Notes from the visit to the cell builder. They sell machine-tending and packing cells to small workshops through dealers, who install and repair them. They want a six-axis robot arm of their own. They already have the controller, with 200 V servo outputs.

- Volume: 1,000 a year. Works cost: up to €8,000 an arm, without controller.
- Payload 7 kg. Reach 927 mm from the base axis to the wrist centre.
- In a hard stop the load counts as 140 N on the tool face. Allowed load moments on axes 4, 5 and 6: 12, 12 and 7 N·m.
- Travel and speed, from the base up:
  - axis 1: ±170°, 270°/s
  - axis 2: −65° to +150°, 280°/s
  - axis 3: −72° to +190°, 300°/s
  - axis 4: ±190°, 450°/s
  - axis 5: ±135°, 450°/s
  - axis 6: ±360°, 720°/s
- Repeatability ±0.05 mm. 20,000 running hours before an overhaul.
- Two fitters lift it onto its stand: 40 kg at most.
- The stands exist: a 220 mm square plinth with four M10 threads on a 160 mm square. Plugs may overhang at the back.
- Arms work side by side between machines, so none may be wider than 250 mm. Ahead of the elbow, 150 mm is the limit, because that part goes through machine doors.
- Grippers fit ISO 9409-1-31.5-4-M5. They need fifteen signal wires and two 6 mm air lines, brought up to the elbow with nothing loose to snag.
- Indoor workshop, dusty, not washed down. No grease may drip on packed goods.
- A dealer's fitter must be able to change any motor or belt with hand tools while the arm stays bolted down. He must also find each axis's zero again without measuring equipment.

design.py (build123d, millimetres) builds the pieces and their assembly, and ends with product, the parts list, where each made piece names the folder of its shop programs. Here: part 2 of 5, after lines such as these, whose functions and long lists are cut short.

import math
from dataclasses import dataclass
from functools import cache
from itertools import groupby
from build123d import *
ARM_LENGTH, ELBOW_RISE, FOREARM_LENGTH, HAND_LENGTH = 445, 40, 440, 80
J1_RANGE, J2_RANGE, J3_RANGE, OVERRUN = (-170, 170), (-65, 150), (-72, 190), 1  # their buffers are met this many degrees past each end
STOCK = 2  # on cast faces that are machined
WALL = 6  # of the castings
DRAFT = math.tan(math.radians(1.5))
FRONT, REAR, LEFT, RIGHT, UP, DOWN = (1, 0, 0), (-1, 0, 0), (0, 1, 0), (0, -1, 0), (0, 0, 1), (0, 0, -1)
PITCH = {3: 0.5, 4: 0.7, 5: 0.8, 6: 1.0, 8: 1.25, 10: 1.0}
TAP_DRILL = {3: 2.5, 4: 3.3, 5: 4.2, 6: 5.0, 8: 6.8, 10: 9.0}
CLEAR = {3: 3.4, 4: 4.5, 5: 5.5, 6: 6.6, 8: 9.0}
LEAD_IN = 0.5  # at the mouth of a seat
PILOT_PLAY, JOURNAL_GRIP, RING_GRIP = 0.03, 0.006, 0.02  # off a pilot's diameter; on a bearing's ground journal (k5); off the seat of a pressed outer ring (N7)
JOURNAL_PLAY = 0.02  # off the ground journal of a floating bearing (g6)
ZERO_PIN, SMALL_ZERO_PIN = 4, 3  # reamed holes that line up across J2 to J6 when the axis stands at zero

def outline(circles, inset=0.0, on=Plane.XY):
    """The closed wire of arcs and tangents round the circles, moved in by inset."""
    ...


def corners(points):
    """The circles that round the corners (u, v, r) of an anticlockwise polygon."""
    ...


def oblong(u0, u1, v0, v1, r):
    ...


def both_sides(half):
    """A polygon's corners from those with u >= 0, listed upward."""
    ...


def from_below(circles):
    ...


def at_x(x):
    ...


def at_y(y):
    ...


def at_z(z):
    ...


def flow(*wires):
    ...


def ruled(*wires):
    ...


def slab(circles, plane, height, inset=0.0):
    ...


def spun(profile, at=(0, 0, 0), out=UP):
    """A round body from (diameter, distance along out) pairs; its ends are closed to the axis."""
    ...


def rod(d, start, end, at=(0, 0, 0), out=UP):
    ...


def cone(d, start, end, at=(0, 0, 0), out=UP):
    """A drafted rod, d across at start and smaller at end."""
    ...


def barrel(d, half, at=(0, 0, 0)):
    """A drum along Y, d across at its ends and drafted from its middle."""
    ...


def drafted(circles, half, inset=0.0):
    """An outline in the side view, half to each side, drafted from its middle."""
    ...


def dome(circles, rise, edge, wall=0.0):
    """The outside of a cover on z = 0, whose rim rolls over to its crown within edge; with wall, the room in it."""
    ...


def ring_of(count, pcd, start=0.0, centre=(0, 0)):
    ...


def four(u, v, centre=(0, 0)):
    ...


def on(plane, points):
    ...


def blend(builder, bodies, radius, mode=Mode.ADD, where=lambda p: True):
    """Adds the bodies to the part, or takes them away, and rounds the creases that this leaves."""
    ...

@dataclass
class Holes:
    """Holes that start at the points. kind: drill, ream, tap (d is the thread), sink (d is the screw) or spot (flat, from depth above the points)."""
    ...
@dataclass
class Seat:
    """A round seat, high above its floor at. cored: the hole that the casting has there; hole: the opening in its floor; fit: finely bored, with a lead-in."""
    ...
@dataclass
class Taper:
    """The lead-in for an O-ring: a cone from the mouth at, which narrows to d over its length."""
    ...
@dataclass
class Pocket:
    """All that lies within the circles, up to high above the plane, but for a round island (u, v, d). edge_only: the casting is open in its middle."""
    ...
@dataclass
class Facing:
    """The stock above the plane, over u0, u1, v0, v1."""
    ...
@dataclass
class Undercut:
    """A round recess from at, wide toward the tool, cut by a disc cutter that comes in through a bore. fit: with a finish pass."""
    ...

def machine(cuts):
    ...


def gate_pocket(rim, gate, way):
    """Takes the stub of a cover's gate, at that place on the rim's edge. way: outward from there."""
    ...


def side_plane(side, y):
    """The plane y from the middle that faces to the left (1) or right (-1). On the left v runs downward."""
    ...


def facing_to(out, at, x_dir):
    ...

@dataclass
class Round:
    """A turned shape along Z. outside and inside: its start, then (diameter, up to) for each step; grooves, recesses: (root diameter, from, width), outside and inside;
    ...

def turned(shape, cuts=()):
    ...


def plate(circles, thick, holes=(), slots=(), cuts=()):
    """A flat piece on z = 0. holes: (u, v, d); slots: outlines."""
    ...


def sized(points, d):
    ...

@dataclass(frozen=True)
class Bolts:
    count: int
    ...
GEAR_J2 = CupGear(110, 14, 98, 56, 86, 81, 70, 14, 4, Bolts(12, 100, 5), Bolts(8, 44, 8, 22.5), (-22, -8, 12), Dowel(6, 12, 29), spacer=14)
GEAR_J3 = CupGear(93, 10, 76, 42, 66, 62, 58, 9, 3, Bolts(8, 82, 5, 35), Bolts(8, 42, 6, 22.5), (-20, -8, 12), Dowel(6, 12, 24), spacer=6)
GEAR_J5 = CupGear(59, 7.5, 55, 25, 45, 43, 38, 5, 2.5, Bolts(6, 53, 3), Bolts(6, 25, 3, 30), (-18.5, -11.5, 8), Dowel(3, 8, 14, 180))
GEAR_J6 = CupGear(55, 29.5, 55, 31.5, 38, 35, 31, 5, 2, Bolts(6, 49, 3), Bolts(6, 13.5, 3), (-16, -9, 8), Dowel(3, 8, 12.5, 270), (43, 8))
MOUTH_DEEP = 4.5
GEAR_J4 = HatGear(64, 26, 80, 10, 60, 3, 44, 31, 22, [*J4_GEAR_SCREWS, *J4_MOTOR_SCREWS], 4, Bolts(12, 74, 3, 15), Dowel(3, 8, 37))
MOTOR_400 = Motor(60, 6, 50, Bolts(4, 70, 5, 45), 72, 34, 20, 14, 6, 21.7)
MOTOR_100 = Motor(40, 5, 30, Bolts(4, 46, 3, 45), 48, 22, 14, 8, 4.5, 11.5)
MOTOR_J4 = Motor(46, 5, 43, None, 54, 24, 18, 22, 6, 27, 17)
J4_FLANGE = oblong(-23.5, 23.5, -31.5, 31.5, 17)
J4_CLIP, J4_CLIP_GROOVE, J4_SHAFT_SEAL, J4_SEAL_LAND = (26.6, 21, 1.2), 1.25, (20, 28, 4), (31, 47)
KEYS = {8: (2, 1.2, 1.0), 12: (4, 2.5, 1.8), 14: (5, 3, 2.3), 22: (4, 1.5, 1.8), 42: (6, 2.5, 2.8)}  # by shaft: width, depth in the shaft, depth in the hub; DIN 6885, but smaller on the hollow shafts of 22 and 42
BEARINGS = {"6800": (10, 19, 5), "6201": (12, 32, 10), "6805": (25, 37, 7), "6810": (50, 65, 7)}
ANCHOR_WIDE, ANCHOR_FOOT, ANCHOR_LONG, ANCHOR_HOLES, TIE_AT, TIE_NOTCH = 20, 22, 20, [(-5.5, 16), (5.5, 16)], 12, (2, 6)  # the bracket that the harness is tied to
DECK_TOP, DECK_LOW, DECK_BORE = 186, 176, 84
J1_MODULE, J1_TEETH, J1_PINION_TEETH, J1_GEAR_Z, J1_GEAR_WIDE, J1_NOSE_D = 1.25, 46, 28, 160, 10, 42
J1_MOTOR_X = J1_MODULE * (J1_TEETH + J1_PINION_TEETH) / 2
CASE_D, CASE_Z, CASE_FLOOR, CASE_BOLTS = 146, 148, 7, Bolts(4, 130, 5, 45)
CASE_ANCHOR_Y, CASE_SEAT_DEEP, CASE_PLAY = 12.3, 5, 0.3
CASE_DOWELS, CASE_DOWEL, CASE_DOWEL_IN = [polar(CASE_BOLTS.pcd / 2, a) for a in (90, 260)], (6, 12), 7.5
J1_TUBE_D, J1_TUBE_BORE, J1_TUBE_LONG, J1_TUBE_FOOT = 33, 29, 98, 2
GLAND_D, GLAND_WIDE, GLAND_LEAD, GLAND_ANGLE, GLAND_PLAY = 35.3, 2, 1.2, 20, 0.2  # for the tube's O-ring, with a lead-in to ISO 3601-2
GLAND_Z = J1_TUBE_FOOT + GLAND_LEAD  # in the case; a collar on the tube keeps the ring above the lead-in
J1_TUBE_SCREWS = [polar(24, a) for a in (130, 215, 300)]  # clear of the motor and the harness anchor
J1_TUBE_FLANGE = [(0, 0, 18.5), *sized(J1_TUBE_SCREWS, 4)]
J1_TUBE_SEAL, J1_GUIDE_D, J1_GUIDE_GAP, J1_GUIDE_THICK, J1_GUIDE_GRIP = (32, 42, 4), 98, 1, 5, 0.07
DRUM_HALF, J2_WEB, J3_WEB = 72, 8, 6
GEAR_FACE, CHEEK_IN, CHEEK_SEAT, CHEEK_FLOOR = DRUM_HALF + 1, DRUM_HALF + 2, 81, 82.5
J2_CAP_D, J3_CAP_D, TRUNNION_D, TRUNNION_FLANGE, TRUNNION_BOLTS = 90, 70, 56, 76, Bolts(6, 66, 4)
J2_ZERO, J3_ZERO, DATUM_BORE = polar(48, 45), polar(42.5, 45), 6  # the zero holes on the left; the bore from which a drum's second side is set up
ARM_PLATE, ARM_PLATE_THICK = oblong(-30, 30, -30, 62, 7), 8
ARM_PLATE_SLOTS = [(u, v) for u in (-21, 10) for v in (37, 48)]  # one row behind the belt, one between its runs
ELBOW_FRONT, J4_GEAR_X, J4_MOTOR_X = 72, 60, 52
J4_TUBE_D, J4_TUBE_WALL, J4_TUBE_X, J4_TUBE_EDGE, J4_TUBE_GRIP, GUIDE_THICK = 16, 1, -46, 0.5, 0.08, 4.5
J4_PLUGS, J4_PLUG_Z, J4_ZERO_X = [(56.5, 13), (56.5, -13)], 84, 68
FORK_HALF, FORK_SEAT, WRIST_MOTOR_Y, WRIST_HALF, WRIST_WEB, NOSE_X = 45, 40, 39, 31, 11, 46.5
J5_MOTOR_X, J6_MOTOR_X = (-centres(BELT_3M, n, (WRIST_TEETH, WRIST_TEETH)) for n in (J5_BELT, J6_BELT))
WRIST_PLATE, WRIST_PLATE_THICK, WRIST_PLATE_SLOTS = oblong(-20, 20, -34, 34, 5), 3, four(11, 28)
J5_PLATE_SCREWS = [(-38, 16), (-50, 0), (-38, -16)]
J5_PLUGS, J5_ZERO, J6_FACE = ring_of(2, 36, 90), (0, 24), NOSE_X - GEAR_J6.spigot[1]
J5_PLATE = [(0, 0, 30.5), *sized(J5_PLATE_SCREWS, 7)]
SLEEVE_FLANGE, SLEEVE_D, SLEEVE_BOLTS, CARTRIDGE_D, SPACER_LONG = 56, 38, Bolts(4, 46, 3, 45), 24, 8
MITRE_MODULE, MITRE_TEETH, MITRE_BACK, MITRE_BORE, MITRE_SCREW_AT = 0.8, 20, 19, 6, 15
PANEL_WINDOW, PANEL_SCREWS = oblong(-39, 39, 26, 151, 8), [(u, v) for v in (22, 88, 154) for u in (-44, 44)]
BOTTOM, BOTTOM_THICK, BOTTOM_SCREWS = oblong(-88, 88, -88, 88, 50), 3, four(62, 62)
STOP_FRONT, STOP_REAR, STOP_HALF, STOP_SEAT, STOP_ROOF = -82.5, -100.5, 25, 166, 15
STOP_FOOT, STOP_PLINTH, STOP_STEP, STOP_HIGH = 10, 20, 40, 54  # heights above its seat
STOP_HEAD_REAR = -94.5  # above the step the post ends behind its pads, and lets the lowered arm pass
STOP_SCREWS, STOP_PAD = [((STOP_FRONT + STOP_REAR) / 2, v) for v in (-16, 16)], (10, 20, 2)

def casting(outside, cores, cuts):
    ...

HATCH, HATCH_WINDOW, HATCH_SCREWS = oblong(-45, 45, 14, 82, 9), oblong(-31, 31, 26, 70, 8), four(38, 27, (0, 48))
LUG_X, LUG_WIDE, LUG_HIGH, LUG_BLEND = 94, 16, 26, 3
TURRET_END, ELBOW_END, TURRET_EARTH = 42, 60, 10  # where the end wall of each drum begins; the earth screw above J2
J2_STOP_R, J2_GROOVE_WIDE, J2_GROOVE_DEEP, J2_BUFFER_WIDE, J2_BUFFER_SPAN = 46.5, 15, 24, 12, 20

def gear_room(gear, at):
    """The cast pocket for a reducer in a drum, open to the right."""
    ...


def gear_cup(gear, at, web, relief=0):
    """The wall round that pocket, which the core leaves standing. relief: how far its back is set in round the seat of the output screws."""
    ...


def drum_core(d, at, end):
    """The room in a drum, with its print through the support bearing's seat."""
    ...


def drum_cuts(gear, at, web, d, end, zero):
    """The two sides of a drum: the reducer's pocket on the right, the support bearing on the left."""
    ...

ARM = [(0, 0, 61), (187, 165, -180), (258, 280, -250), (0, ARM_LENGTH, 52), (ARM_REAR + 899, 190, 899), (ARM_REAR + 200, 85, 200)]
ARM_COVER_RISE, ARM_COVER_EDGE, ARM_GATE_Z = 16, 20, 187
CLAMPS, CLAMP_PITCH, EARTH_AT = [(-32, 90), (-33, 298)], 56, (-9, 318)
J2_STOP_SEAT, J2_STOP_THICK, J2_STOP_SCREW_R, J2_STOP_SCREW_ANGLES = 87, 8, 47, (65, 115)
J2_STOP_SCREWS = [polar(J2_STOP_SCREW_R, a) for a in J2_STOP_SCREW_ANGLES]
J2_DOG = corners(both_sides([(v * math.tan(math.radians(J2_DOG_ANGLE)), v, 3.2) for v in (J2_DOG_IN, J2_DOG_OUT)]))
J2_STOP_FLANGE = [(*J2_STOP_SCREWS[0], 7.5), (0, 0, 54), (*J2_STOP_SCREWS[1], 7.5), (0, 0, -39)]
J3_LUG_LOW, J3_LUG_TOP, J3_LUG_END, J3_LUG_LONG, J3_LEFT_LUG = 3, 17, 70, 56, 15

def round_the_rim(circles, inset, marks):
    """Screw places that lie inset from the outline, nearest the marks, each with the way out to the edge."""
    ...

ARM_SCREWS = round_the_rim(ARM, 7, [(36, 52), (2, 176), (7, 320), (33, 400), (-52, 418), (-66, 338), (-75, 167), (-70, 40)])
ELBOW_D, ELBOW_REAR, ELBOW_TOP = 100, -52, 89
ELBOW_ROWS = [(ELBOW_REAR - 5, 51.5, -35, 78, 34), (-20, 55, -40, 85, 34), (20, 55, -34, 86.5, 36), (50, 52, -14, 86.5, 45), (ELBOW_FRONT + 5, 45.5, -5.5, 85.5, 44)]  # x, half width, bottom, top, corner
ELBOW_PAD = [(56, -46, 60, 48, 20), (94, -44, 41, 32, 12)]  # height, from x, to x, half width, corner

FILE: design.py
ELBOW_COVER_ROWS = [(0, 52, -36, 79, 34), (16, 50, -35, 74, 33), (30, 46, -32, 63, 31), (41, 38, -26, 48, 27), (46, 27, -17, 33, 20)]  # depth, half width, bottom, top, corner
ELBOW_GATE = (ELBOW_COVER_ROWS[0][1], 20)
ELBOW_REAR_PLANE = Plane((ELBOW_REAR, 0, 0), x_dir=RIGHT, z_dir=REAR)
ELBOW_SCREWS = round_the_rim(oblong(-52, 52, -36, 79, 34), 6, [(42, 64), (-42, 64), (-42, -21), (42, -21)])
USER_PLATE, USER_WINDOW, USER_SCREWS = oblong(-41, 35, -26, 26, 6), oblong(-33, 27, -14, 21, 5.5), four(34, 20, (-3, 0))
TOP_THICK = 3
NOTCHES = [(17, 36), (17, -36)]
J3_LUG = oblong(40, J3_LUG_END, J3_LUG_LOW, J3_LUG_TOP, 3)
ELBOW_ANCHOR_Z, ELBOW_EARTH = -8.3, (20, -24)


def elbow_section(half, low, top, r):
    lean = DRAFT * half
    return corners(both_sides([(0, low - lean, 0), (half, low, r), (half, top, r), (0, top + lean, 0)]))


def elbow_body(inset=0.0):
    return flow(*(outline(elbow_section(half - inset, low + inset, top - inset, r - inset), 0, at_x(x)) for x, half, low, top, r in ELBOW_ROWS))


def elbow_outside():
    plan = lambda a, b, half, r: corners([(a, -half, r), (b, -half, r), (b + DRAFT * half, 0, 60), (b, half, r), (a, half, r), (a - DRAFT * half, 0, 60)])
    pad = ruled(*(outline(plan(*row), 0, at_z(z)) for z, *row in ELBOW_PAD)) & drafted(oblong(-90, 90, 0, ELBOW_TOP + STOCK, 1), 50)
    with BuildPart() as elbow:
        add(elbow_body() & drafted(oblong(ELBOW_REAR - 1, ELBOW_FRONT + 1, -90, 130, 5), 70))
        blend(elbow, [pad], 4)
        blend(elbow, [barrel(ELBOW_D, DRUM_HALF + STOCK)], 8)
        for side, angle in ((-1, 0), (1, J3_LEFT_LUG)):
            end = side * (DRUM_HALF - 1)
            add(ruled(outline(J3_LUG, -DRAFT * J3_LUG_LONG, at_y(end - side * J3_LUG_LONG)), outline(J3_LUG, 0, at_y(end))).rotate(Axis.Y, -angle))
        add(gear_room(GEAR_J3, (0, 0, 0)), mode=Mode.SUBTRACT)
    return elbow.part


def elbow_core():
    with BuildPart() as core:
        add(elbow_body(WALL))
        add(drafted(oblong(ELBOW_REAR + 13, J4_MOTOR_X - 3.5, -90, 75, 5), 70), mode=Mode.INTERSECT)
        add(drum_core(ELBOW_D - 11, (0, 0, 0), ELBOW_END))
        add(slab(elbow_section(37, -16, 72, 24), at_x(ELBOW_REAR - 25), 45) & drafted(oblong(ELBOW_REAR - 20, 0, -90, 130, 5), 70))
        add(gear_cup(GEAR_J3, (0, 0, 0), J3_WEB - 0.5, STOCK), mode=Mode.SUBTRACT)
        add([spun([(12, abs(v) - 9), (18, abs(v) - 5), (20, 60)], (u, 0, ELBOW_TOP - 14), (0, v, 0)) for u, v in NOTCHES], mode=Mode.SUBTRACT)
        add(spun([(MOTOR_J4.pilot_d - 5, 30), (MOTOR_J4.pilot_d - 5, J4_GEAR_X + 3), (GEAR_J4.body_d - 5, J4_GEAR_X + 4), (GEAR_J4.body_d - 5, ELBOW_FRONT + 20), (0, ELBOW_FRONT + 22)], (0, 0, ELBOW_RISE), FRONT))
    return core.part


def elbow_cuts():
    axis = lambda x: Vector(x, 0, ELBOW_RISE)
    front = Plane(axis(0), x_dir=LEFT, z_dir=FRONT)
    return {
        **drum_cuts(GEAR_J3, (0, 0, 0), J3_WEB, ELBOW_D, ELBOW_END, J3_ZERO),
        "front": [
            Facing("front face", front.offset(ELBOW_FRONT), (-52, 52, -52, 52)),
            Seat("J4 reducer seat", FRONT, axis(J4_GEAR_X), GEAR_J4.body_d, ELBOW_FRONT - J4_GEAR_X, MOTOR_J4.pilot_d - 5, MOTOR_J4.pilot_d - 5, True),
            Seat("J4 motor pilot", FRONT, axis(J4_MOTOR_X - 5), MOTOR_J4.pilot_d, J4_GEAR_X - J4_MOTOR_X + 5, MOTOR_J4.pilot_d - 5, MOTOR_J4.pilot_d, True),
            Holes("J4 screws", FRONT, on(front.offset(J4_GEAR_X), GEAR_J4.bolts), CLEAR[4], J4_GEAR_X - J4_MOTOR_X + 4),
        ],
        "rear": [
            Facing("rear face", ELBOW_REAR_PLANE, (-58, 58, -44, 96)),
            Pocket("J4 motor face", Plane(axis(J4_MOTOR_X), x_dir=RIGHT, z_dir=REAR), [(u, v, r + 0.3) for u, v, r in J4_FLANGE], 4),
            gate_pocket(ELBOW_REAR_PLANE, ELBOW_GATE, (1, 0)),
            Holes("cover screws", REAR, on(ELBOW_REAR_PLANE, [p[:2] for p in ELBOW_SCREWS]), 4, 8.5, "tap"),
            Holes("anchor and earth screws", REAR, on(ELBOW_REAR_PLANE, [*((u, ELBOW_ANCHOR_Z - v) for u, v in ANCHOR_HOLES), ELBOW_EARTH]), 4, 8, "tap"),
        ],
        "top": [
            Facing("top pad", at_z(ELBOW_TOP), (-54, 56, -42, 42)),
            Pocket("seat of the user plate", at_z(ELBOW_TOP - TOP_THICK), [(u, v, r + 0.3) for u, v, r in USER_PLATE], TOP_THICK),
            Pocket("window for the user lines", at_z(ELBOW_TOP - 16), USER_WINDOW, 16 - TOP_THICK),
            Holes("user plate screws", UP, on(at_z(ELBOW_TOP - TOP_THICK), USER_SCREWS), 3, 6.5, "tap"),
            Holes("accessory seats", UP, on(at_z(ELBOW_TOP - 10), NOTCHES), 14, 10, "spot"),
            Holes("accessory holes", UP, on(at_z(ELBOW_TOP - 10), NOTCHES), 4, 5, "tap"),
            Holes("seats of the J4 grease plugs", UP, on(at_z(J4_PLUG_Z), J4_PLUGS), 10, ELBOW_TOP - J4_PLUG_Z, "spot"),
            Holes("J4 grease inlet and vent", UP, on(at_z(J4_PLUG_Z), J4_PLUGS), 5, 7, "tap"),
            Holes("J4 grease ways", UP, on(at_z(J4_PLUG_Z), J4_PLUGS), TAP_DRILL[5], J4_PLUG_Z - ELBOW_RISE - 10),
            Holes("J4 zero hole", UP, [Vector(J4_ZERO_X, 0, ELBOW_TOP)], SMALL_ZERO_PIN, 7, "ream"),
        ],
    }


def make_elbow_housing():
    return casting(elbow_outside(), elbow_core(), elbow_cuts())


# ---------------------------------------------------------------- neck; along Z from its rear face
NECK_D, NECK_X, FORK_REAR = 88, J4_GEAR_X + GEAR_J4.body + GEAR_J4.flange, -252
NECK_LONG, NECK_WEB, NECK_SPIGOT, NECK_BORE = FOREARM_LENGTH + FORK_REAR - NECK_X, 8, 62, 32
NECK_PILOT, NECK_THROAT = GEAR_J4.pilot + GUIDE_THICK + 0.15, 57  # takes the reducer's pilot and the tube guide
NECK_BOLTS, NECK_DOWEL, SPIGOT_HIGH, NECK_SEAM = Bolts(6, 47, 5), (0, 23.5), 3, 0.2  # the fork seats on the spigot's face, round its screws


def neck_outside():
    return rod(NECK_D, -10, NECK_LONG + 10) & drafted(oblong(-60, 60, -STOCK + 0.5, NECK_LONG + 4.5, 1), 46)


def neck_core():
    web = NECK_LONG - NECK_WEB - STOCK
    return spun([(0, -47), (NECK_THROAT - 4, -45), (NECK_THROAT - 4, 10), (NECK_D - 11, 20), (NECK_D - 11, web - 8), (NECK_D - 24, web - 0.8), (0, web + 0.2)])


def neck_cuts():
    return {
        "rear": [
            Facing("rear face", facing_to(DOWN, 0, FRONT), (-46, 46, -46, 46)),
            Seat("way for the fork screws", DOWN, (0, 0, 13), NECK_THROAT, 13, NECK_THROAT - 4, NECK_THROAT),
            Seat("pilot of the J4 output", DOWN, (0, 0, NECK_PILOT), GEAR_J4.pilot_d, NECK_PILOT, NECK_THROAT, NECK_THROAT, True),
            Seat("seat of the fork screws", DOWN, (0, 0, NECK_LONG - NECK_WEB), NECK_THROAT - 0.5, STOCK + 1),
            Seat("cable tube", DOWN, (0, 0, NECK_LONG), J4_TUBE_D - J4_TUBE_GRIP, NECK_WEB, fit=True),
            Holes("J4 output screws", DOWN, on(Plane.XY, GEAR_J4.out_bolts.at()), 3, 7.5, "tap"),
            Holes("J4 output dowel", DOWN, on(Plane.XY, GEAR_J4.dowel.at()), GEAR_J4.dowel.d, GEAR_J4.dowel.long / 2, "ream"),
        ],
        "front": [
            Facing("spigot face", at_z(NECK_LONG + SPIGOT_HIGH), (-46, 46, -46, 46)),
            Pocket("spigot", at_z(NECK_LONG - NECK_SEAM), oblong(-60, 60, -60, 60, 59), SPIGOT_HIGH + NECK_SEAM, island=(0, 0, NECK_SPIGOT - PILOT_PLAY)),
            Holes("fork screws", UP, on(at_z(NECK_LONG + SPIGOT_HIGH), NECK_BOLTS.at()), CLEAR[5], NECK_WEB + SPIGOT_HIGH + 1),
            Holes("dowel", UP, on(at_z(NECK_LONG + SPIGOT_HIGH), [NECK_DOWEL]), 4, 6.5, "ream"),
            Holes("cable way", UP, [Vector(0, 0, NECK_LONG + SPIGOT_HIGH)], J4_TUBE_D - 1.5, SPIGOT_HIGH + 1),
        ],
    }


def make_neck():
    return casting(neck_outside(), neck_core(), neck_cuts())


# ---------------------------------------------------------------- fork and wrist; their origin is on J5
FORK_GAP, FORK_CROWN, FORK_CROTCH, FORK_HIGH = 32.5, 24, -46, 45
FORK = [(-224, 0, 24), (-194, 40 - FORK_HIGH, 40), (-95, 100 - FORK_HIGH, 100), (-14, -133.5, -100), (0, 0, 33.5), (-14, 133.5, -100), (-95, FORK_HIGH - 100, 100), (-194, FORK_HIGH - 40, 40)]
FORK_TOP = [(-224, 0, 27), (-196, -7, 42), (-92, 49, 100), (-6, -135, -100), (0, 0, 34.5), (-6, 135, -100), (-92, -49, 100), (-196, 7, 42)]
FORK_COVER_RISE, FORK_COVER_EDGE, FORK_GATE_X = 11.5, 14, -110
FORK_EDGE_SCREWS = round_the_rim(FORK, 4.5, [(u, side * v) for side in (1, -1) for u, v in ((-27, 31), (-133, 41))])
FORK_WELL = [(-231, v, 6) for v in (-12, 12)]  # the oval recess for the cover's two rear screws
FORK_SCREWS = [*FORK_EDGE_SCREWS, *FORK_WELL]
FORK_EARTH, PLUG_NOTCH = (-158, 30), (15, 34)  # the notch for a wrist motor's cables: half width, top
FORK_WINDOW, FORK_WALL = oblong(-214, -100, -22, 22, 5), 33
WRIST_D, NOSE_D, CAP_D, CAP_RIM, PLUG_AT, VENT_AT = 63, 57, 60, 64, 31, (0, 12)
COLLAR = [(NOSE_D - 4, 19), (61, 26), (61, 37), (NOSE_D - 4, 41)]  # diameter, and distance ahead of J5
GALLERY_Z, GALLERY_LONG = 15.5, 30.5  # leads the grease from the plug, past the cartridge, to the mitre gears


def parted(circles, high):
    """An outline in plan, high above and below the parting, drafted from it."""
    return ruled(*(outline(circles, DRAFT * abs(z), at_z(z)) for z in (-high, 0, high)))


def fork_outside():
    wide = FORK_HALF + 4
    rows = ((FORK, -wide), (FORK, -FORK_HALF), (FORK_TOP, -FORK_CROWN), (FORK_TOP, FORK_CROWN), (FORK, FORK_HALF), (FORK, wide))
    with BuildPart() as fork:
        add(ruled(*(outline(circles, 0, at_y(y)) for circles, y in rows)))
        add(rod(NECK_D, FORK_REAR - 5, -195, out=FRONT))
        add(parted(oblong(FORK_REAR - 3, 60, -FORK_HALF - 2.8, FORK_HALF + 2.8, 3), 60), mode=Mode.INTERSECT)
        gap = lambda z: outline(oblong(FORK_CROTCH - 1.07 * abs(z), 60, -FORK_GAP, FORK_GAP, 6), -DRAFT * abs(z), at_z(z))
        blend(fork, [ruled(gap(-56), gap(0), gap(56))], 2, Mode.SUBTRACT)
    return fork.part


def fork_core():
    side = corners([(-238, -28, 6), (-205, -41.5, 20), (-103, -43.5, 10), (-64, 0, 8), (-103, 43.5, 10), (-205, 41.5, 20), (-238, 28, 6)])
    with BuildPart() as core:
        add(ruled(*(outline(side, inset, at_y(y)) for y, inset in ((-FORK_WALL - 1, 4), (-FORK_CROWN, 0), (FORK_CROWN, 0), (FORK_WALL + 1, 4)))))
        add(parted(oblong(-237, -50, -FORK_WALL, FORK_WALL, 12), 60), mode=Mode.INTERSECT)
        add(slab(FORK_WINDOW, at_y(70), 140, -1) & parted(oblong(FORK_WINDOW[0][0] - 5, FORK_WINDOW[1][0] + 5, -FORK_HALF - 20, FORK_HALF + 20, 2), 60))
        add(spun([(0, FORK_REAR - 23), (NECK_BORE, FORK_REAR - 22), (NECK_BORE, -225)], out=FRONT))
    return core.part


def fork_cuts():
    cuts = {}
    for name, side, x, other in (("right", -1, J5_MOTOR_X, J6_MOTOR_X), ("left", 1, J6_MOTOR_X, J5_MOTOR_X)):
        face, out = side_plane(side, FORK_HALF), (0, side, 0)
        notch = oblong(other - PLUG_NOTCH[0], other + PLUG_NOTCH[0], *sorted(-side * v for v in (14, PLUG_NOTCH[1])), 5.5)
        cuts[name] = [
            Facing("side face", face, (FORK_REAR - 4, 38, -52, 52)),
            Pocket("seat of the motor plate", side_plane(side, WRIST_MOTOR_Y), oblong(x - 22.5, x + 22.5, -34.5, 34.5, 5.5), FORK_HALF - WRIST_MOTOR_Y),
            Pocket("notch for the cables", side_plane(side, FORK_WALL - 2), notch, FORK_HALF - FORK_WALL + 2),
            gate_pocket(face, (FORK_GATE_X, -FORK_HIGH), (0, -1)),
            Holes("motor plate screws", out, on(side_plane(side, WRIST_MOTOR_Y), [(x + u, v) for u, v in WRIST_PLATE_SLOTS]), 3, 7.5, "tap"),
            Holes("cover screws", out, on(face, [p[:2] for p in FORK_SCREWS]), 3, 6.5, "tap"),
        ]
    deep = FORK_SEAT - FORK_GAP + 1
    cuts["right"] += [
        Pocket("seat of the J5 plate", side_plane(-1, FORK_SEAT), [(u, v, r + 0.3) for u, v, r in J5_PLATE], FORK_HALF - FORK_SEAT),
        Seat("J5 reducer bore", RIGHT, (0, 1 - FORK_GAP, 0), GEAR_J5.flange_d, deep, fit=True),
        Holes("J5 plate screws", RIGHT, on(side_plane(-1, FORK_SEAT), J5_PLATE_SCREWS), 4, deep + 0.5, "tap"),
        Holes("earth screw", RIGHT, on(side_plane(-1, FORK_HALF), [FORK_EARTH]), 4, 8, "tap"),
    ]
    cuts["left"] += [
        Seat("seat of the J6 sleeve", LEFT, (0, FORK_SEAT, 0), SLEEVE_FLANGE + 0.6, FORK_HALF - FORK_SEAT),
        Seat("J6 sleeve bore", LEFT, (0, FORK_GAP - 1, 0), SLEEVE_D, deep, fit=True),
        Holes("J6 sleeve screws", LEFT, on(side_plane(1, FORK_SEAT), SLEEVE_BOLTS.at()), 3, deep + 0.5, "tap"),
        Holes("J5 zero hole", LEFT, on(at_y(FORK_SEAT), [J5_ZERO]), SMALL_ZERO_PIN, deep, "ream"),
    ]
    floor = at_x(FORK_REAR + SPIGOT_HIGH)
    cuts["rear"] = [
        Facing("rear face", facing_to(REAR, -FORK_REAR, RIGHT), (-48, 48, -48, 48)),
        Seat("recess for the neck", REAR, floor.origin, NECK_SPIGOT, SPIGOT_HIGH, NECK_BORE, NECK_BORE, True),
        Holes("neck screws", REAR, on(floor, NECK_BOLTS.at()), 5, 11, "tap"),
        Holes("dowel", REAR, on(floor, [NECK_DOWEL]), 4, 6, "ream"),
    ]
    return cuts


def make_fork():
    return casting(fork_outside(), fork_core(), fork_cuts())


def wrist_outside():
    drum, nose = rod(WRIST_D, -WRIST_HALF - 4, WRIST_HALF + 4, out=LEFT), rod(NOSE_D, 0, NOSE_X + 4, out=FRONT)
    with BuildPart() as wrist:
        add(drum)
        blend(wrist, [nose], 5)
        add(spun(COLLAR, out=FRONT))
        add(cone(10, 20, NOSE_D / 2 + 3, (PLUG_AT, 0, 0)))
        add(parted(oblong(-50, NOSE_X + 2.5, -WRIST_HALF - 2.5, WRIST_HALF + 2.5, 2), 40), mode=Mode.INTERSECT)
    return wrist.part


def wrist_cores():
    pocket = spun([(0, 18.5), (GEAR_J5.body_d - 3, 19.5), (GEAR_J5.body_d - 3, WRIST_HALF + 25), (0, WRIST_HALF + 26)], out=RIGHT)
    with BuildPart() as room:
        add(spun([(0, 1.5 - WRIST_WEB), (30, 2.2 - WRIST_WEB), (30, WRIST_HALF + 20), (0, WRIST_HALF + 21)], out=LEFT))
        add(spun([(16, 0), (16, NOSE_X + 20), (0, NOSE_X + 20.5)], out=FRONT))
    return [pocket, room.part]


def wrist_cuts():
    face, (_, bearing_d, bearing) = FORK_SEAT - GEAR_J5.length, BEARINGS["6805"]
    nose, pilot = at_x(NOSE_X), GEAR_J5.out_proud - 0.5
    plugs = on(at_z(NOSE_D / 2 + 3), [(PLUG_AT, 0), VENT_AT])
    return {
        "right": [
            Facing("side face", side_plane(-1, WRIST_HALF), (-34, 34, -34, 34)),
            Seat("room for the J5 reducer", RIGHT, (0, -face - pilot, 0), GEAR_J5.body_d + 1, WRIST_HALF - face - pilot, GEAR_J5.body_d - 3),
            Seat("pilot of the J5 output", RIGHT, (0, -face, 0), GEAR_J5.out_d, pilot, fit=True),
            Holes("J5 output screws", RIGHT, on(side_plane(-1, face), GEAR_J5.out_bolts.at()), CLEAR[3], face - WRIST_WEB + 3),
            Holes("J5 output dowel", RIGHT, on(side_plane(-1, face), GEAR_J5.dowel.at()), GEAR_J5.dowel.d, face - WRIST_WEB + 2, "ream"),
        ],
        "left": [
            Facing("side face", side_plane(1, WRIST_HALF), (-34, 34, -34, 34)),
            Seat("room for the mitre gears", LEFT, (0, -WRIST_WEB, 0), bearing_d - 4, WRIST_HALF + WRIST_WEB, 30),
            Seat("support bearing", LEFT, (0, WRIST_HALF - bearing, 0), bearing_d - RING_GRIP, bearing, bearing_d - 4, bearing_d - 4, True),
            Holes("J5 zero hole", LEFT, on(at_y(WRIST_HALF), [J5_ZERO]), SMALL_ZERO_PIN, 5, "ream"),
        ],
        "front": [
            Facing("nose face", nose, (-32, 32, -32, 34)),
            Seat("pilot of the J6 reducer", FRONT, (J6_FACE, 0, 0), *GEAR_J6.spigot, 16, 16, True),
            Seat("room for the cartridge's flange", FRONT, (J6_FACE - 3, 0, 0), GEAR_J6.mouth + 0.3, 3, 16, 16),
            Seat("cartridge bore", FRONT, (MITRE_BACK - 0.5, 0, 0), CARTRIDGE_D, J6_FACE - 2.5 - MITRE_BACK, 16, 16, True),
            Seat("way for the mitre gear", FRONT, (10, 0, 0), 19, MITRE_BACK - 10, 16, 19),
            Holes("grease gallery", FRONT, [Vector(J6_FACE - 3, 0, GALLERY_Z)], 4, GALLERY_LONG),
            Holes("J6 reducer screws", FRONT, on(nose, GEAR_J6.bolts.at()), 3, 10, "tap"),
        ],
        "top": [
            Holes("grease inlet and vent", UP, plugs, 5, 7, "tap"),
            Holes("grease ways", UP, plugs, 3, NOSE_D / 2 + 3 - GALLERY_Z),
        ],
    }


def make_wrist_housing():
    return casting(wrist_outside(), wrist_cores(), wrist_cuts())

# ---------------------------------------------------------------- moulded covers; their rims lie on z = 0
COVER_WALL, FORK_COVER_WALL, NOTCH_FLOOR = 2.5, 2, 3
COVER_HOLE = {3: 3.6, 4: 4.8}  # ISO 273 coarse, for the scatter of the shrinkage


def cover_forms(outside, room, screws, m, wall, well=()):
    """A cover's outside with its screw recesses, the room in it, and its screw holes. well: the circles of a recess with a screw in each."""
    top = outside.bounding_box().max.Z + 2
    slots = [[(u + run * way.X, v + run * way.Y, m + 0.5) for run in (0, 14)] for u, v, way in screws] + [well] * bool(well)

    def recess(slot, grow, floor):
        return ruled(*(outline(slot, (NOTCH_FLOOR - z) * DRAFT - grow, at_z(z)) for z in (floor, top)))

    skin = outside.cut(*(recess(slot, 0, NOTCH_FLOOR) for slot in slots))
    hollow = room.cut(*(recess(slot, wall * 0.8, -1) for slot in slots))
    return skin, hollow, [rod(COVER_HOLE[m], 0, NOTCH_FLOOR, (u, v, 0)) for u, v, _ in [*screws, *well]]


def cover(skin, hollow, holes):
    with BuildPart() as piece:
        add(skin)
        add([hollow, *holes], mode=Mode.SUBTRACT)
    return piece.part


@cache
def arm_cover_forms():
    return cover_forms(*(dome(ARM, ARM_COVER_RISE, ARM_COVER_EDGE, wall) for wall in (0, COVER_WALL)), ARM_SCREWS, 4, COVER_WALL)


def forearm_cover_forms():
    return cover_forms(*(dome(FORK, FORK_COVER_RISE, FORK_COVER_EDGE, wall) for wall in (0, FORK_COVER_WALL)), FORK_EDGE_SCREWS, 3, FORK_COVER_WALL, FORK_WELL)


def elbow_cover_forms():
    deep = ELBOW_COVER_ROWS[-1][0]
    body = lambda wall: flow(*(outline(oblong(-half, half, low, top, r), wall * (1 - z / deep / 2), at_z(z - wall * (z / deep) ** 2)) for z, half, low, top, r in ELBOW_COVER_ROWS))
    return cover_forms(body(0), body(COVER_WALL), ELBOW_SCREWS, 4, COVER_WALL)


@cache
def make_right_arm_cover():
    return cover(*arm_cover_forms())


def make_left_arm_cover():
    with BuildPart() as piece:
        add(make_right_arm_cover())
        mirror(about=Plane.YZ, mode=Mode.REPLACE)
    return piece.part


def make_forearm_cover():
    return cover(*forearm_cover_forms())


def make_elbow_cover():
    return cover(*elbow_cover_forms())


@dataclass
class Sheet:
    """A laser-cut plate. holes: (u, v, d); slots: outlines; taps: (thread, places)."""

    circles: list
    thick: float
    holes: list = ()
    slots: list = ()
    taps: list = ()

    def threads(self):
        return [Holes("threads", UP, on(at_z(self.thick), places), m, self.thick + 2 * PITCH[m], "tap") for m, places in self.taps]

    def part(self):
        return plate(self.circles, self.thick, self.holes, self.slots, self.threads())


PANEL_THICK = 4
POWER_AT, POWER_SCREWS, POWER_CUTOUT, POWER_FLANGE, POWER_REAR = (0, 49), four(41.5, 16), (32.5, 17.5), 4.5, 10  # bulkhead housing of size 10B
SIGNAL_AT, SOCKET_PITCH, SOCKET_FLANGE, SOCKET_REAR = (-21, 136), 27, 1.6, 12  # MIL-DTL-26482, shell 18
SOCKET_BARREL, SOCKET_HOLE = 27.3, 28
SOCKET_SCREWS = four(SOCKET_PITCH / 2, SOCKET_PITCH / 2, SIGNAL_AT)
LID_AT, LID_SCREWS = (0, 96), [(-34, 0), (34, 0)]  # the battery comes out on this lid; the board stands behind it
BOARD, BOARD_THICK, BOARD_HOLES, STANDOFF_LONG = oblong(-37, 37, -22, 22, 2), 1.6, four(33, 18), 25
BOARD_SOCKETS = {"J1": (0, -13), "J8": (-25, -9), **{f"J{k + 2}": (-17 + 17 * (k % 3), 4 + 10 * (k // 3)) for k in range(6)}}
PANEL_USER, PANEL_AIR = (18, 143), [(26, 127), (9, 127)]
TOP_USER, TOP_AIR = (-16, 13), [(7.5, 13), (21, 13)]
USER_SHELL, USER_REAR, USER_CUTOUT, USER_LEAN = (16.3, 7.9), (19.3, 10.7), (20.5, 11.4), 10  # IEC 60807-3, shell size E
POST_FLATS, POST_HIGH, POST_STUD, POST_THREAD = 4.75, 5, 5, 2.85  # jack posts, 4-40 UNC inside
USER_PITCH, BATTERY, BATTERY_THICK, HOLDER_FLOOR, BATTERY_SCREWS = 25, oblong(-26, 26, -15, 15, 3), 15.5, 6, [(-16, 0), (16, 0)]
CLAMP_THICK, CLAMP_WIDE, CLAMP_INSIDE, CLAMP_HIGH, CLAMP_LONG, CLAMP_BEND, CLAMP_PAD = 1.5, 12, 39, 15.4, 67, 1.5, 2.1


def moved(places, to):
    return [(u + to[0], v + to[1]) for u, v in places]


def user_screws(at):
    return moved([(-USER_PITCH / 2, 0), (USER_PITCH / 2, 0)], at)


def cutout(at, half, high, r):
    return oblong(at[0] - half, at[0] + half, at[1] - high, at[1] + high, r)


def d_shape(size, at=(0, 0), r=2.5):
    """The outline of a D-sub shell, by its overall width and height."""
    u, v = size[0] / 2 - r, size[1] / 2 - r
    return [(at[0] + a, at[1] + b, r) for a, b, _ in both_sides([(u - 2 * v * math.tan(math.radians(USER_LEAN)), -v, r), (u, v, r)])]


def slot(u, v, m, along):
    return [(u + way * along[0], v + way * along[1], CLEAR[m] / 2) for way in (-1.5, 1.5)]

CONNECTOR_PLATE = Sheet(
    oblong(-50, 50, 15, 161, 8),
    PANEL_THICK,
    [*sized(PANEL_SCREWS, CLEAR[4]), *sized(moved(BOARD_HOLES, LID_AT), 4.2), (*SIGNAL_AT, SOCKET_HOLE)],
    [d_shape(USER_CUTOUT, PANEL_USER), cutout(POWER_AT, *POWER_CUTOUT, 2), cutout(LID_AT, 28.5, 17.5, 4)],
    [(4, [*moved(POWER_SCREWS, POWER_AT), *moved(LID_SCREWS, LID_AT)]), (3, [*user_screws(PANEL_USER), *SOCKET_SCREWS]), (10, PANEL_AIR)],
)
BATTERY_LID = Sheet(oblong(-39, 39, -22, 22, 4), 3, sized(LID_SCREWS, CLEAR[4]), taps=[(3, BATTERY_SCREWS)])
BOTTOM_PLATE = Sheet(BOTTOM, BOTTOM_THICK, sized(BOTTOM_SCREWS, CLEAR[4]))
TURRET_COVER = Sheet(HATCH, 2, sized(HATCH_SCREWS, CLEAR[4]))
TOP_PLATE = Sheet(USER_PLATE, TOP_THICK, sized(USER_SCREWS, CLEAR[3]), [d_shape(USER_CUTOUT, TOP_USER)], [(3, user_screws(TOP_USER)), (10, TOP_AIR)])
ARM_MOTOR_PLATE = Sheet(ARM_PLATE, ARM_PLATE_THICK, [(0, 0, MOTOR_400.pilot_d + 0.3)], [slot(u, v, 4, (0, 1)) for u, v in ARM_PLATE_SLOTS], [(5, MOTOR_400.bolts.at())])
WRIST_MOTOR_PLATE = Sheet(WRIST_PLATE, WRIST_PLATE_THICK, [(0, 0, MOTOR_100.pilot_d + 0.3)], [slot(u, v, 3, (1, 0)) for u, v in WRIST_PLATE_SLOTS], [(3, MOTOR_100.bolts.at())])
END_WASHER = Sheet([(0, 0, 8)], 1.5, [(0, 0, CLEAR[4])])  # that of the J1 pinion runs between two screw heads
SMALL_END_WASHER = Sheet([(0, 0, 6)], 1, [(0, 0, CLEAR[3])])


def make_connector_plate():
    return CONNECTOR_PLATE.part()


def make_battery_lid():
    return BATTERY_LID.part()


def make_bottom_plate():
    return BOTTOM_PLATE.part()


def make_turret_cover():
    return TURRET_COVER.part()


def make_user_plate():
    return TOP_PLATE.part()


def make_arm_motor_plate():
    return ARM_MOTOR_PLATE.part()


def make_wrist_motor_plate():
    return WRIST_MOTOR_PLATE.part()


def make_end_washer():
    return END_WASHER.part()


def make_small_end_washer():
    return SMALL_END_WASHER.part()


def make_harness_clamp():
    t, r, half = CLAMP_THICK, CLAMP_BEND, CLAMP_INSIDE / 2
    outer = [(CLAMP_LONG / 2, 0, 0), (CLAMP_LONG / 2, t, 0), (half + t, t, r), (half + t, CLAMP_HIGH + t, r + t)]
    inner = [(half, CLAMP_HIGH, r), (half, 0, r + t)]
    section = [*both_sides(outer), *((-u, v, q) for u, v, q in inner[::-1]), *inner]
    with BuildPart() as clamp:
        add(slab(corners(section), at_y(CLAMP_WIDE / 2), CLAMP_WIDE))
        with Locations((-CLAMP_PITCH / 2, 0, t), (CLAMP_PITCH / 2, 0, t)):
            Hole(CLEAR[4] / 2, t)
    return clamp.part


def make_harness_anchor():
    """Its foot lies on z = 0, and its tongue rises behind y = 0."""
    t, r, (deep, wide) = CLAMP_THICK, CLAMP_BEND, TIE_NOTCH
    section = [(0, 0, r + t), (ANCHOR_FOOT, 0, 0), (ANCHOR_FOOT, t, 0), (t, t, r), (t, ANCHOR_LONG, 0), (0, ANCHOR_LONG, 0)]
    with BuildPart() as anchor:
        add(slab(corners(section), at_x(-ANCHOR_WIDE / 2), ANCHOR_WIDE))
        with Locations([(u, v, t) for u, v in ANCHOR_HOLES]):
            Hole(CLEAR[4] / 2, t)
        with Locations([(side * ANCHOR_WIDE / 2, 0, TIE_AT) for side in (1, -1)]):
            Box(2 * deep, 4 * t, wide, mode=Mode.SUBTRACT)
    return anchor.part


def make_encoder_board():
    return plate(BOARD, BOARD_THICK, sized(BOARD_HOLES, 3.2))


# ---------------------------------------------------------------- J1 gear stage and cable tubes
# The case's rim leads it onto a dowel and a diamond pin, whose holes are reamed in the set-ups of the reducer's seat and of the motor's pilot.
# The centres so hold within 0.08, and the mesh would bind at 0.11.
CASE_HIGH, CASE_PILOT, CASE_PLUGS = DECK_LOW - CASE_Z, CASE_D - CASE_PLAY, [(-42, 0), (5, -46)]
GEAR_BACKLASH = 0.04
HUB_LONG = 16  # of the pinion and the 5M pulleys
CASE = [(0, 0, CASE_PILOT / 2), *((u + J1_MOTOR_X, v, 5.5) for u, v in sorted(MOTOR_400.bolts.at(), key=lambda p: p[1]) if u > 0)]
J1_GEAR = Round([0, (J1_MODULE * (J1_TEETH + 2), J1_GEAR_WIDE)], [0, (J1_NOSE_D + 0.02, J1_GEAR_WIDE)])
J1_PINION_FACE = (5, HUB_LONG)
J1_PINION = Round([0, *zip((23, J1_MODULE * (J1_PINION_TEETH + 2)), J1_PINION_FACE)], [0, (14.02, HUB_LONG)])


def keyway(bore, start, end):
    wide, _, deep = KEYS[bore]
    return Solid.make_box(bore / 2 + deep, wide + 0.02, end - start, Plane((0, -wide / 2 - 0.01, start)))


def tooth_gap(module, teeth, backlash):
    """Half of one gap between involute teeth, as (radius, angle from its middle), from the root outward."""
    pitch_r, angle = module * teeth / 2, math.radians(20)
    base_r, root_r, tip_r = pitch_r * math.cos(angle), pitch_r - 1.25 * module, pitch_r + 1.2 * module
    involute = lambda r: math.tan(a := math.acos(min(base_r / r, 1))) - a
    half = lambda r: (math.pi * module / 2 + backlash) / (2 * pitch_r) + involute(r) - involute(pitch_r)
    start = max(base_r, root_r + 0.3 * module)
    return [(root_r, half(start) - 0.2 * module / root_r), *((r, half(r)) for r in (start + (tip_r - start) * k / 4 for k in range(5)))]


def spur(blank, teeth, start, end, bore):
    flanks = [[(r * math.cos(a), side * r * math.sin(a), start - 0.5) for r, a in tooth_gap(J1_MODULE, teeth, GEAR_BACKLASH)] for side in (1, -1)]
    edges = [*(Edge.make_spline([Vector(p) for p in f[1:]]) for f in flanks), *(Edge.make_line(f[0], f[1]) for f in flanks), *(Edge.make_line(flanks[0][k], flanks[1][k]) for k in (0, -1))]
    gap = Solid.extrude(Face(Wire(edges)), (0, 0, end - start + 1))
    with BuildPart() as gear:
        add(blank.solid())
        add([gap.rotate(Axis.Z, 360 * (k + 0.5) / teeth) for k in range(teeth)], mode=Mode.SUBTRACT)
        add(keyway(bore, -1, end + 1), mode=Mode.SUBTRACT)
    return gear.part


def make_j1_gear():
    return spur(J1_GEAR, J1_TEETH, 0, J1_GEAR_WIDE, J1_NOSE_D)


def make_j1_pinion():
    return spur(J1_PINION, J1_PINION_TEETH, *J1_PINION_FACE, 14)


def gear_case_cuts():
    top, floor, motor = at_z(CASE_HIGH), at_z(CASE_FLOOR), (J1_MOTOR_X, 0)
    return [
        Seat("room for the gear", UP, (0, 0, CASE_FLOOR), 113, CASE_HIGH - CASE_FLOOR),
        Seat("room for the pinion", UP, (*motor, CASE_FLOOR), 42, CASE_HIGH - CASE_FLOOR),
        Seat("way for the pinion", UP, (*motor, -0.5), 40, CASE_FLOOR + 0.5),
        Seat("cable tube", UP, (0, 0, -0.5), J1_TUBE_D + 0.05, CASE_FLOOR + 0.5, fit=True),
        Holes("case screws", UP, on(top, CASE_BOLTS.at()), CLEAR[5], CASE_HIGH + 0.5),
    ], [
        Seat("motor pilot", DOWN, (*motor, 3.5), MOTOR_400.pilot_d, 3.5, 40, 40, True),
        Holes("dowels", DOWN, on(Plane.XY, CASE_DOWELS), CASE_DOWEL[0], CASE_HIGH + 1, "ream"),
        Holes("motor screws", DOWN, on(Plane.XY, MOTOR_400.bolts.at(motor)), 5, CASE_FLOOR + 1.8, "tap"),
        Pocket("flange of the cable tube", facing_to(DOWN, -J1_TUBE_FOOT, FRONT), [(u, v, r + 0.2) for u, v, r in from_below(J1_TUBE_FLANGE)], J1_TUBE_FOOT),
        Seat("O-ring of the cable tube", DOWN, (0, 0, GLAND_Z + GLAND_WIDE), GLAND_D, GLAND_LEAD + GLAND_WIDE, J1_TUBE_D, J1_TUBE_D),
        Taper("lead-in for the O-ring", DOWN, (0, 0, J1_TUBE_FOOT), GLAND_D, GLAND_LEAD, GLAND_ANGLE),
        Holes("cable tube screws", DOWN, on(at_z(J1_TUBE_FOOT), J1_TUBE_SCREWS), 3, CASE_FLOOR - 0.5, "tap"),
        Holes("grease inlet and vent", DOWN, on(Plane.XY, CASE_PLUGS), 6, CASE_FLOOR + 2.2, "tap"),
        Holes("anchor screws", DOWN, on(Plane.XY, moved(ANCHOR_HOLES, (0, CASE_ANCHOR_Y))), 4, CASE_FLOOR + 1.5, "tap"),
    ]


def make_j1_gear_case():
    with BuildPart() as case:
        add(slab(CASE, Plane.XY, CASE_FLOOR))
        add(spun([(CASE_PILOT, CASE_FLOOR), (CASE_PILOT, CASE_HIGH - LEAD_IN), (CASE_PILOT - 2 * LEAD_IN, CASE_HIGH)]))
        for cuts in gear_case_cuts():
            machine(cuts)
    return case.part


J1_TUBE = Round([0, (58, J1_TUBE_FOOT), (GLAND_D - GLAND_PLAY, GLAND_Z), (J1_TUBE_D, J1_TUBE_LONG - 12), (J1_TUBE_SEAL[0], J1_TUBE_LONG)], [0, (J1_TUBE_BORE, J1_TUBE_LONG)], edge=0.25)
J1_TUBE_HOLES = Holes("screws", DOWN, on(Plane.XY, J1_TUBE_SCREWS), CLEAR[3], J1_TUBE_FOOT + 0.5)
J1_GUIDE_HIGH = J1_GUIDE_THICK + J1_TUBE_SEAL[2] + 0.5
J1_GUIDE = Round([0, (J1_GUIDE_D + J1_GUIDE_GRIP, J1_GUIDE_THICK), (50, J1_GUIDE_HIGH)], [0, (J1_TUBE_SEAL[0] + 0.2, J1_GUIDE_THICK), (J1_TUBE_SEAL[1], J1_GUIDE_HIGH)], edge=0.5)
J4_TUBE_LONG = NECK_X + NECK_LONG - J4_TUBE_X


def make_j1_cable_tube():
    """Its foot is screwed into the gear case over an O-ring, and its top runs in the turret's guide and seal."""
    with BuildPart() as piece:
        add(J1_TUBE.solid())
        add(slab(J1_TUBE_FLANGE, Plane.XY, J1_TUBE_LONG), mode=Mode.INTERSECT)
        machine([J1_TUBE_HOLES])
    return piece.part


def make_j1_tube_guide():
    """Pressed into the turret. It holds the J1 tube clear of the reducer's hollow shaft, and its seal shuts the grease in."""
    return turned(J1_GUIDE)


def make_j4_cable_tube():
    """Turns with the neck, and leads the wrist's cables from the elbow's cover to the fork."""
    with BuildPart() as piece:
        with BuildSketch():
            Circle(J4_TUBE_D / 2)
            Circle(J4_TUBE_D / 2 - J4_TUBE_WALL, mode=Mode.SUBTRACT)
        extrude(amount=J4_TUBE_LONG)
        chamfer(piece.edges().filter_by(GeomType.CIRCLE).sort_by(SortBy.RADIUS)[:2], J4_TUBE_EDGE)
    return piece.part


TUBE_GUIDE = Round([0, (GEAR_J4.pilot_d - 0.3, GUIDE_THICK)], [0, (J4_SHAFT_SEAL[0] + 3, 1.5), (J4_TUBE_D + 0.2, GUIDE_THICK)], edge=0.4)


def make_tube_guide():
    """Holds the J4 tube clear of the motor's hollow shaft, and backs that shaft's seal."""
    return turned(TUBE_GUIDE)


# ---------------------------------------------------------------- stops of J1 and J2
# Both bear their drive's peak torque, and unscrew for renewal after a crash. From full speed the controller brakes the arm before it meets them.
J1_STOP_FOOT = oblong(STOP_REAR, STOP_FRONT, -STOP_HALF, STOP_HALF, 5.5)
J1_STOP_PLINTH = oblong(STOP_REAR, STOP_FRONT, -8.5, 8.5, 2)
J1_STOP_LEAN = 180 - J1_RANGE[1] - OVERRUN
J1_STOP_HOLES = Holes("screws", UP, on(at_z(STOP_FOOT), STOP_SCREWS), CLEAR[8], STOP_FOOT + 0.5)
J2_DOG_LONG = J2_STOP_SEAT - DRUM_HALF + J2_GROOVE_DEEP - 1
J2_STOP_HOLES = Holes("screws", UP, on(at_z(J2_STOP_THICK), J2_STOP_SCREWS), CLEAR[6], J2_STOP_THICK + 0.5)


def post_half(x):
    """Half the thickness of the J1 stop's post, whose pads lie flat on the turret's lug."""
    lean = math.radians(J1_STOP_LEAN)
    return -x * math.tan(lean) - (LUG_WIDE / 2 + STOP_PAD[2]) / math.cos(lean)


J1_STOP_POST, J1_STOP_HEAD = (corners([(x, side * post_half(x), 0.5) for x, side in ((rear, -1), (STOP_FRONT, -1), (STOP_FRONT, 1), (rear, 1))]) for rear in (STOP_REAR, STOP_HEAD_REAR))


def make_j1_stop():
    """Tough and unhardened: in a hard crash its post bends before the castings break."""
    with BuildPart() as stop:
        add(slab(J1_STOP_FOOT, Plane.XY, STOP_FOOT))
        add(slab(J1_STOP_PLINTH, at_z(STOP_FOOT), STOP_PLINTH - STOP_FOOT))
        add(slab(J1_STOP_POST, at_z(STOP_PLINTH), STOP_STEP - STOP_PLINTH))
        add(slab(J1_STOP_HEAD, at_z(STOP_STEP), STOP_HIGH - STOP_STEP))
        machine([J1_STOP_HOLES])
    return stop.part


def make_j2_stop():
    with BuildPart() as stop:
        add(slab(J2_STOP_FLANGE, Plane.XY, J2_STOP_THICK))
        add(slab(J2_DOG, at_z(-J2_DOG_LONG), J2_DOG_LONG))
        machine([J2_STOP_HOLES])
    return stop.part


# ---------------------------------------------------------------- input caps, trunnions and sleeves
CAP_FLANGE, CAP_BEARING_TOP, SLEEVE_BEARING_TOP = 4, 6, 3.5
# The reducers locate the links along their axes, so the support bearings float: their inner rings slide on trunnion and sleeve, 0.5 off the shoulders.
TRUNNION_BORE = 44
TRUNNION = Round([-16.5, (50 - JOURNAL_PLAY, -8.5), (54.5, -7), (TRUNNION_D - PILOT_PLAY, 0), (TRUNNION_FLANGE, 4)], [-16.5, (TRUNNION_BORE, 4)], edge=0.4, journal=1)
J4_RING = Round([0, (90, 23)], [0, (82, 5.5), (80.6, 9), (65, 13), (GEAR_J4.flange_d + PILOT_PLAY, 23)], edge=0.5)
J6_SLEEVE = Round([-21, (25 - JOURNAL_PLAY, -8.5), (28.5, -7), (SLEEVE_D - PILOT_PLAY, 0), (SLEEVE_FLANGE, 5)], [-21, (19, SLEEVE_BEARING_TOP), (16.5, 5)], recesses=[(20, -15.6, 1.1)], journal=1)
J6_SHIM = (37.7, 34, 0.3)  # one behind the cartridge's flange and one before it; the front one passes over the wave generator
CARTRIDGE_LONG = J6_FACE + MOUTH_DEEP - J6_SHIM[2] - MITRE_BACK
J6_CARTRIDGE = Round([0, (CARTRIDGE_D - PILOT_PLAY, J6_FACE - 3 + J6_SHIM[2] - MITRE_BACK), (GEAR_J6.mouth - PILOT_PLAY, CARTRIDGE_LONG)], [0, (19, 12.5 + SPACER_LONG), (16.5, CARTRIDGE_LONG)], recesses=[(20, 1.4, 1.1)])
INNER_SPACER = Round([0, (12.6, SPACER_LONG)], [0, (10.1, SPACER_LONG)], edge=0.15)
OUTER_SPACER = Round([0, (18.9, SPACER_LONG)], [0, (16.5, SPACER_LONG)], edge=0.15)
NOSE_CAP = Round([0.2, (CAP_D, 19), (CAP_RIM, 26)], [0.2, (GEAR_J6.body_d + PILOT_PLAY, GEAR_J6.flange - GEAR_J6.spigot[1]), (41, 26)], edge=0.8)
# ISO 9409-1-31.5-4-M5; the heads of the output screws leave 4 of the recess for a tool's spigot
FLANGE_THICK, FLANGE_RECESS, FLANGE_BOLTS = HAND_LENGTH - J6_FACE - GEAR_J6.length, 7, Bolts(4, 31.5, 5, 45)
TOOL_FLANGE = Round([-1.5, (40 - PILOT_PLAY, FLANGE_THICK)], [-1.5, (GEAR_J6.out_d + PILOT_PLAY, 0), (0, FLANGE_THICK - FLANGE_RECESS), (20, FLANGE_THICK)])


ARM_BEARING, ARM_CLIP, ARM_COLLAR, CAM_HUB = BEARINGS["6201"], (33.7, 27.3, 1.2), 8, 12
CAP_NOSE, DISH_D, DISH_WALL = 38, 40, 4  # the cap's inner nose, and the wave generator's dish round it


def bearings_long(gear):
    return 2 * ARM_BEARING[2] + gear.spacer


def collar_at(gear):
    """Where the inner bearing meets the input shaft's collar, from the reducer's input face."""
    return CHEEK_SEAT + CAP_BEARING_TOP - GEAR_FACE - bearings_long(gear)


def hub_of(gear):
    """The two ends of a wave generator's hub."""
    return (collar_at(gear) - ARM_COLLAR - CAM_HUB, collar_at(gear) - ARM_COLLAR) if gear.spacer else gear.cam[:2]


def input_cap(gear, pilot):
    """Carries the input shaft of J2 or J3, and centres the reducer in the cheek."""
    collar = CAP_BEARING_TOP - bearings_long(gear)
    nose = collar - ARM_COLLAR + 1
    outside = [nose, (CAP_NOSE, -12.2), (gear.mouth - PILOT_PLAY, -7.7), (pilot - PILOT_PLAY, 0), (gear.bolts.pcd + 9.5, CAP_FLANGE), (40, 8)]
    return Round(outside, [nose, (ARM_BEARING[1], CAP_BEARING_TOP), (27, 8)], [(gear.mouth - 2.3, -11.1, 2)], [(ARM_CLIP[0], collar - 1.3, 1.3)], 0.5)


def arm_spacers(gear):
    """Those of the inner and the outer rings."""
    return [Round([0, (outer, gear.spacer)], [0, (inner, gear.spacer)], edge=0.2) for outer, inner in ((17, ARM_BEARING[0] + 0.1), (ARM_BEARING[1] - 0.1, 27))]


def plug_places(gear):
    return ring_of(2, gear.mouth - 10, 15)


def input_cap_cuts(gear):
    top = at_z(CAP_FLANGE)
    return [
        Holes("reducer screws", UP, on(top, gear.bolts.at()), CLEAR[5], CAP_FLANGE + 0.5),
        Holes("grease inlet and vent", UP, on(top, plug_places(gear)), 5, 7, "tap"),
        Holes("grease ways", UP, on(top, plug_places(gear)), 3, CAP_FLANGE + 13),
    ]


J2_CAP, J3_CAP = input_cap(GEAR_J2, J2_CAP_D), input_cap(GEAR_J3, J3_CAP_D)
J2_SPACERS, J3_SPACERS = arm_spacers(GEAR_J2), arm_spacers(GEAR_J3)
TRUNNION_CUTS = [Holes("screws", UP, on(at_z(4), TRUNNION_BOLTS.at()), CLEAR[4], 4.5), Holes("for jacking it out", UP, on(at_z(4), ring_of(2, TRUNNION_BOLTS.pcd, 90)), 4, 5.5, "tap")]
J4_RING_CUTS = [Holes("screws", UP, on(at_z(13), GEAR_J4.out_bolts.at()), CLEAR[3], 4.5), Holes("zero hole", LEFT, [Vector(0, 45, 11)], SMALL_ZERO_PIN, 3, "ream")]
J6_SLEEVE_CUTS = [Holes("screws", UP, on(at_z(5), SLEEVE_BOLTS.at()), 3, 5.5, "sink"), Holes("way for the zero pin", UP, [Vector(J5_ZERO[0], -J5_ZERO[1], 5)], CLEAR[SMALL_ZERO_PIN], 5.5)]
NOSE_CAP_CUTS = [Holes("screws", UP, on(at_z(26), GEAR_J6.bolts.at()), 3, 5, "sink"), Holes("zero hole, in line with the tool pin", UP, [Vector(0, 26, 26)], SMALL_ZERO_PIN, 2, "ream")]
TOOL_FLANGE_CUTS = [
    Holes("output screws", UP, on(at_z(FLANGE_THICK - FLANGE_RECESS), GEAR_J6.out_bolts.at()), CLEAR[3], 3.5),
    Holes("tool screws", UP, on(at_z(FLANGE_THICK), FLANGE_BOLTS.at()), 5, FLANGE_THICK + 3.2, "tap"),
    Holes("tool pin", UP, [Vector(0, FLANGE_BOLTS.pcd / 2, FLANGE_THICK)], 5, 5.5, "ream"),
    Holes("output dowel", DOWN, on(Plane.XY, GEAR_J6.dowel.at()), GEAR_J6.dowel.d, GEAR_J6.dowel.long / 2, "ream"),
]


def make_j2_input_cap():
    return turned(J2_CAP, input_cap_cuts(GEAR_J2))


def make_j3_input_cap():
    return turned(J3_CAP, input_cap_cuts(GEAR_J3))


def make_j2_inner_spacer():
    return turned(J2_SPACERS[0])


def make_j2_outer_spacer():
    return turned(J2_SPACERS[1])


def make_j3_inner_spacer():
    return turned(J3_SPACERS[0])


def make_j3_outer_spacer():
    return turned(J3_SPACERS[1])


def make_trunnion():
    return turned(TRUNNION, TRUNNION_CUTS)


def make_j4_ring():
    return turned(J4_RING, J4_RING_CUTS)


def make_j6_sleeve():
    return turned(J6_SLEEVE, J6_SLEEVE_CUTS)


def make_j6_cartridge():
    return turned(J6_CARTRIDGE)


def make_inner_spacer():
    return turned(INNER_SPACER)


def make_outer_spacer():
    return turned(OUTER_SPACER)


def make_nose_cap():
    return turned(NOSE_CAP, NOSE_CAP_CUTS)


def make_tool_flange():
    return turned(TOOL_FLANGE, TOOL_FLANGE_CUTS)


J5_PLATE_THICK, J5_HUB = FORK_HALF - FORK_SEAT, [(GEAR_J5.mouth - PILOT_PLAY, -4), (25, -11)]


def j5_plate_cuts():
    top = at_z(J5_PLATE_THICK)
    return [
        Seat("way for the pulley", DOWN, (0, 0, J5_PLATE_THICK + 0.5), 16.5, J5_PLATE_THICK + 0.5 - J5_HUB[1][1]),
        Seat("bearings and seal", DOWN, (0, 0, SLEEVE_BEARING_TOP), 19, SLEEVE_BEARING_TOP - J5_HUB[1][1], 16.5, 16.5, True),
        Undercut("circlip groove", DOWN, (0, 0, -6.5), 20, 1.1, 19),
    ], [
        Holes("reducer screws", UP, on(top, GEAR_J5.bolts.at()), 3, J5_PLATE_THICK + 0.5, "sink"),
        Holes("fork screws", UP, on(top, J5_PLATE_SCREWS), 4, J5_PLATE_THICK + 0.5, "sink"),
        Holes("grease inlet and vent", UP, on(top, J5_PLUGS), 5, J5_PLATE_THICK + 5.5, "tap"),
    ]


def make_j5_plate():
    with BuildPart() as piece:
        add(slab(J5_PLATE, Plane.XY, J5_PLATE_THICK))
        add([rod(d, to, 0) for d, to in J5_HUB])
        for cuts in j5_plate_cuts():
            machine(cuts)
    return piece.part
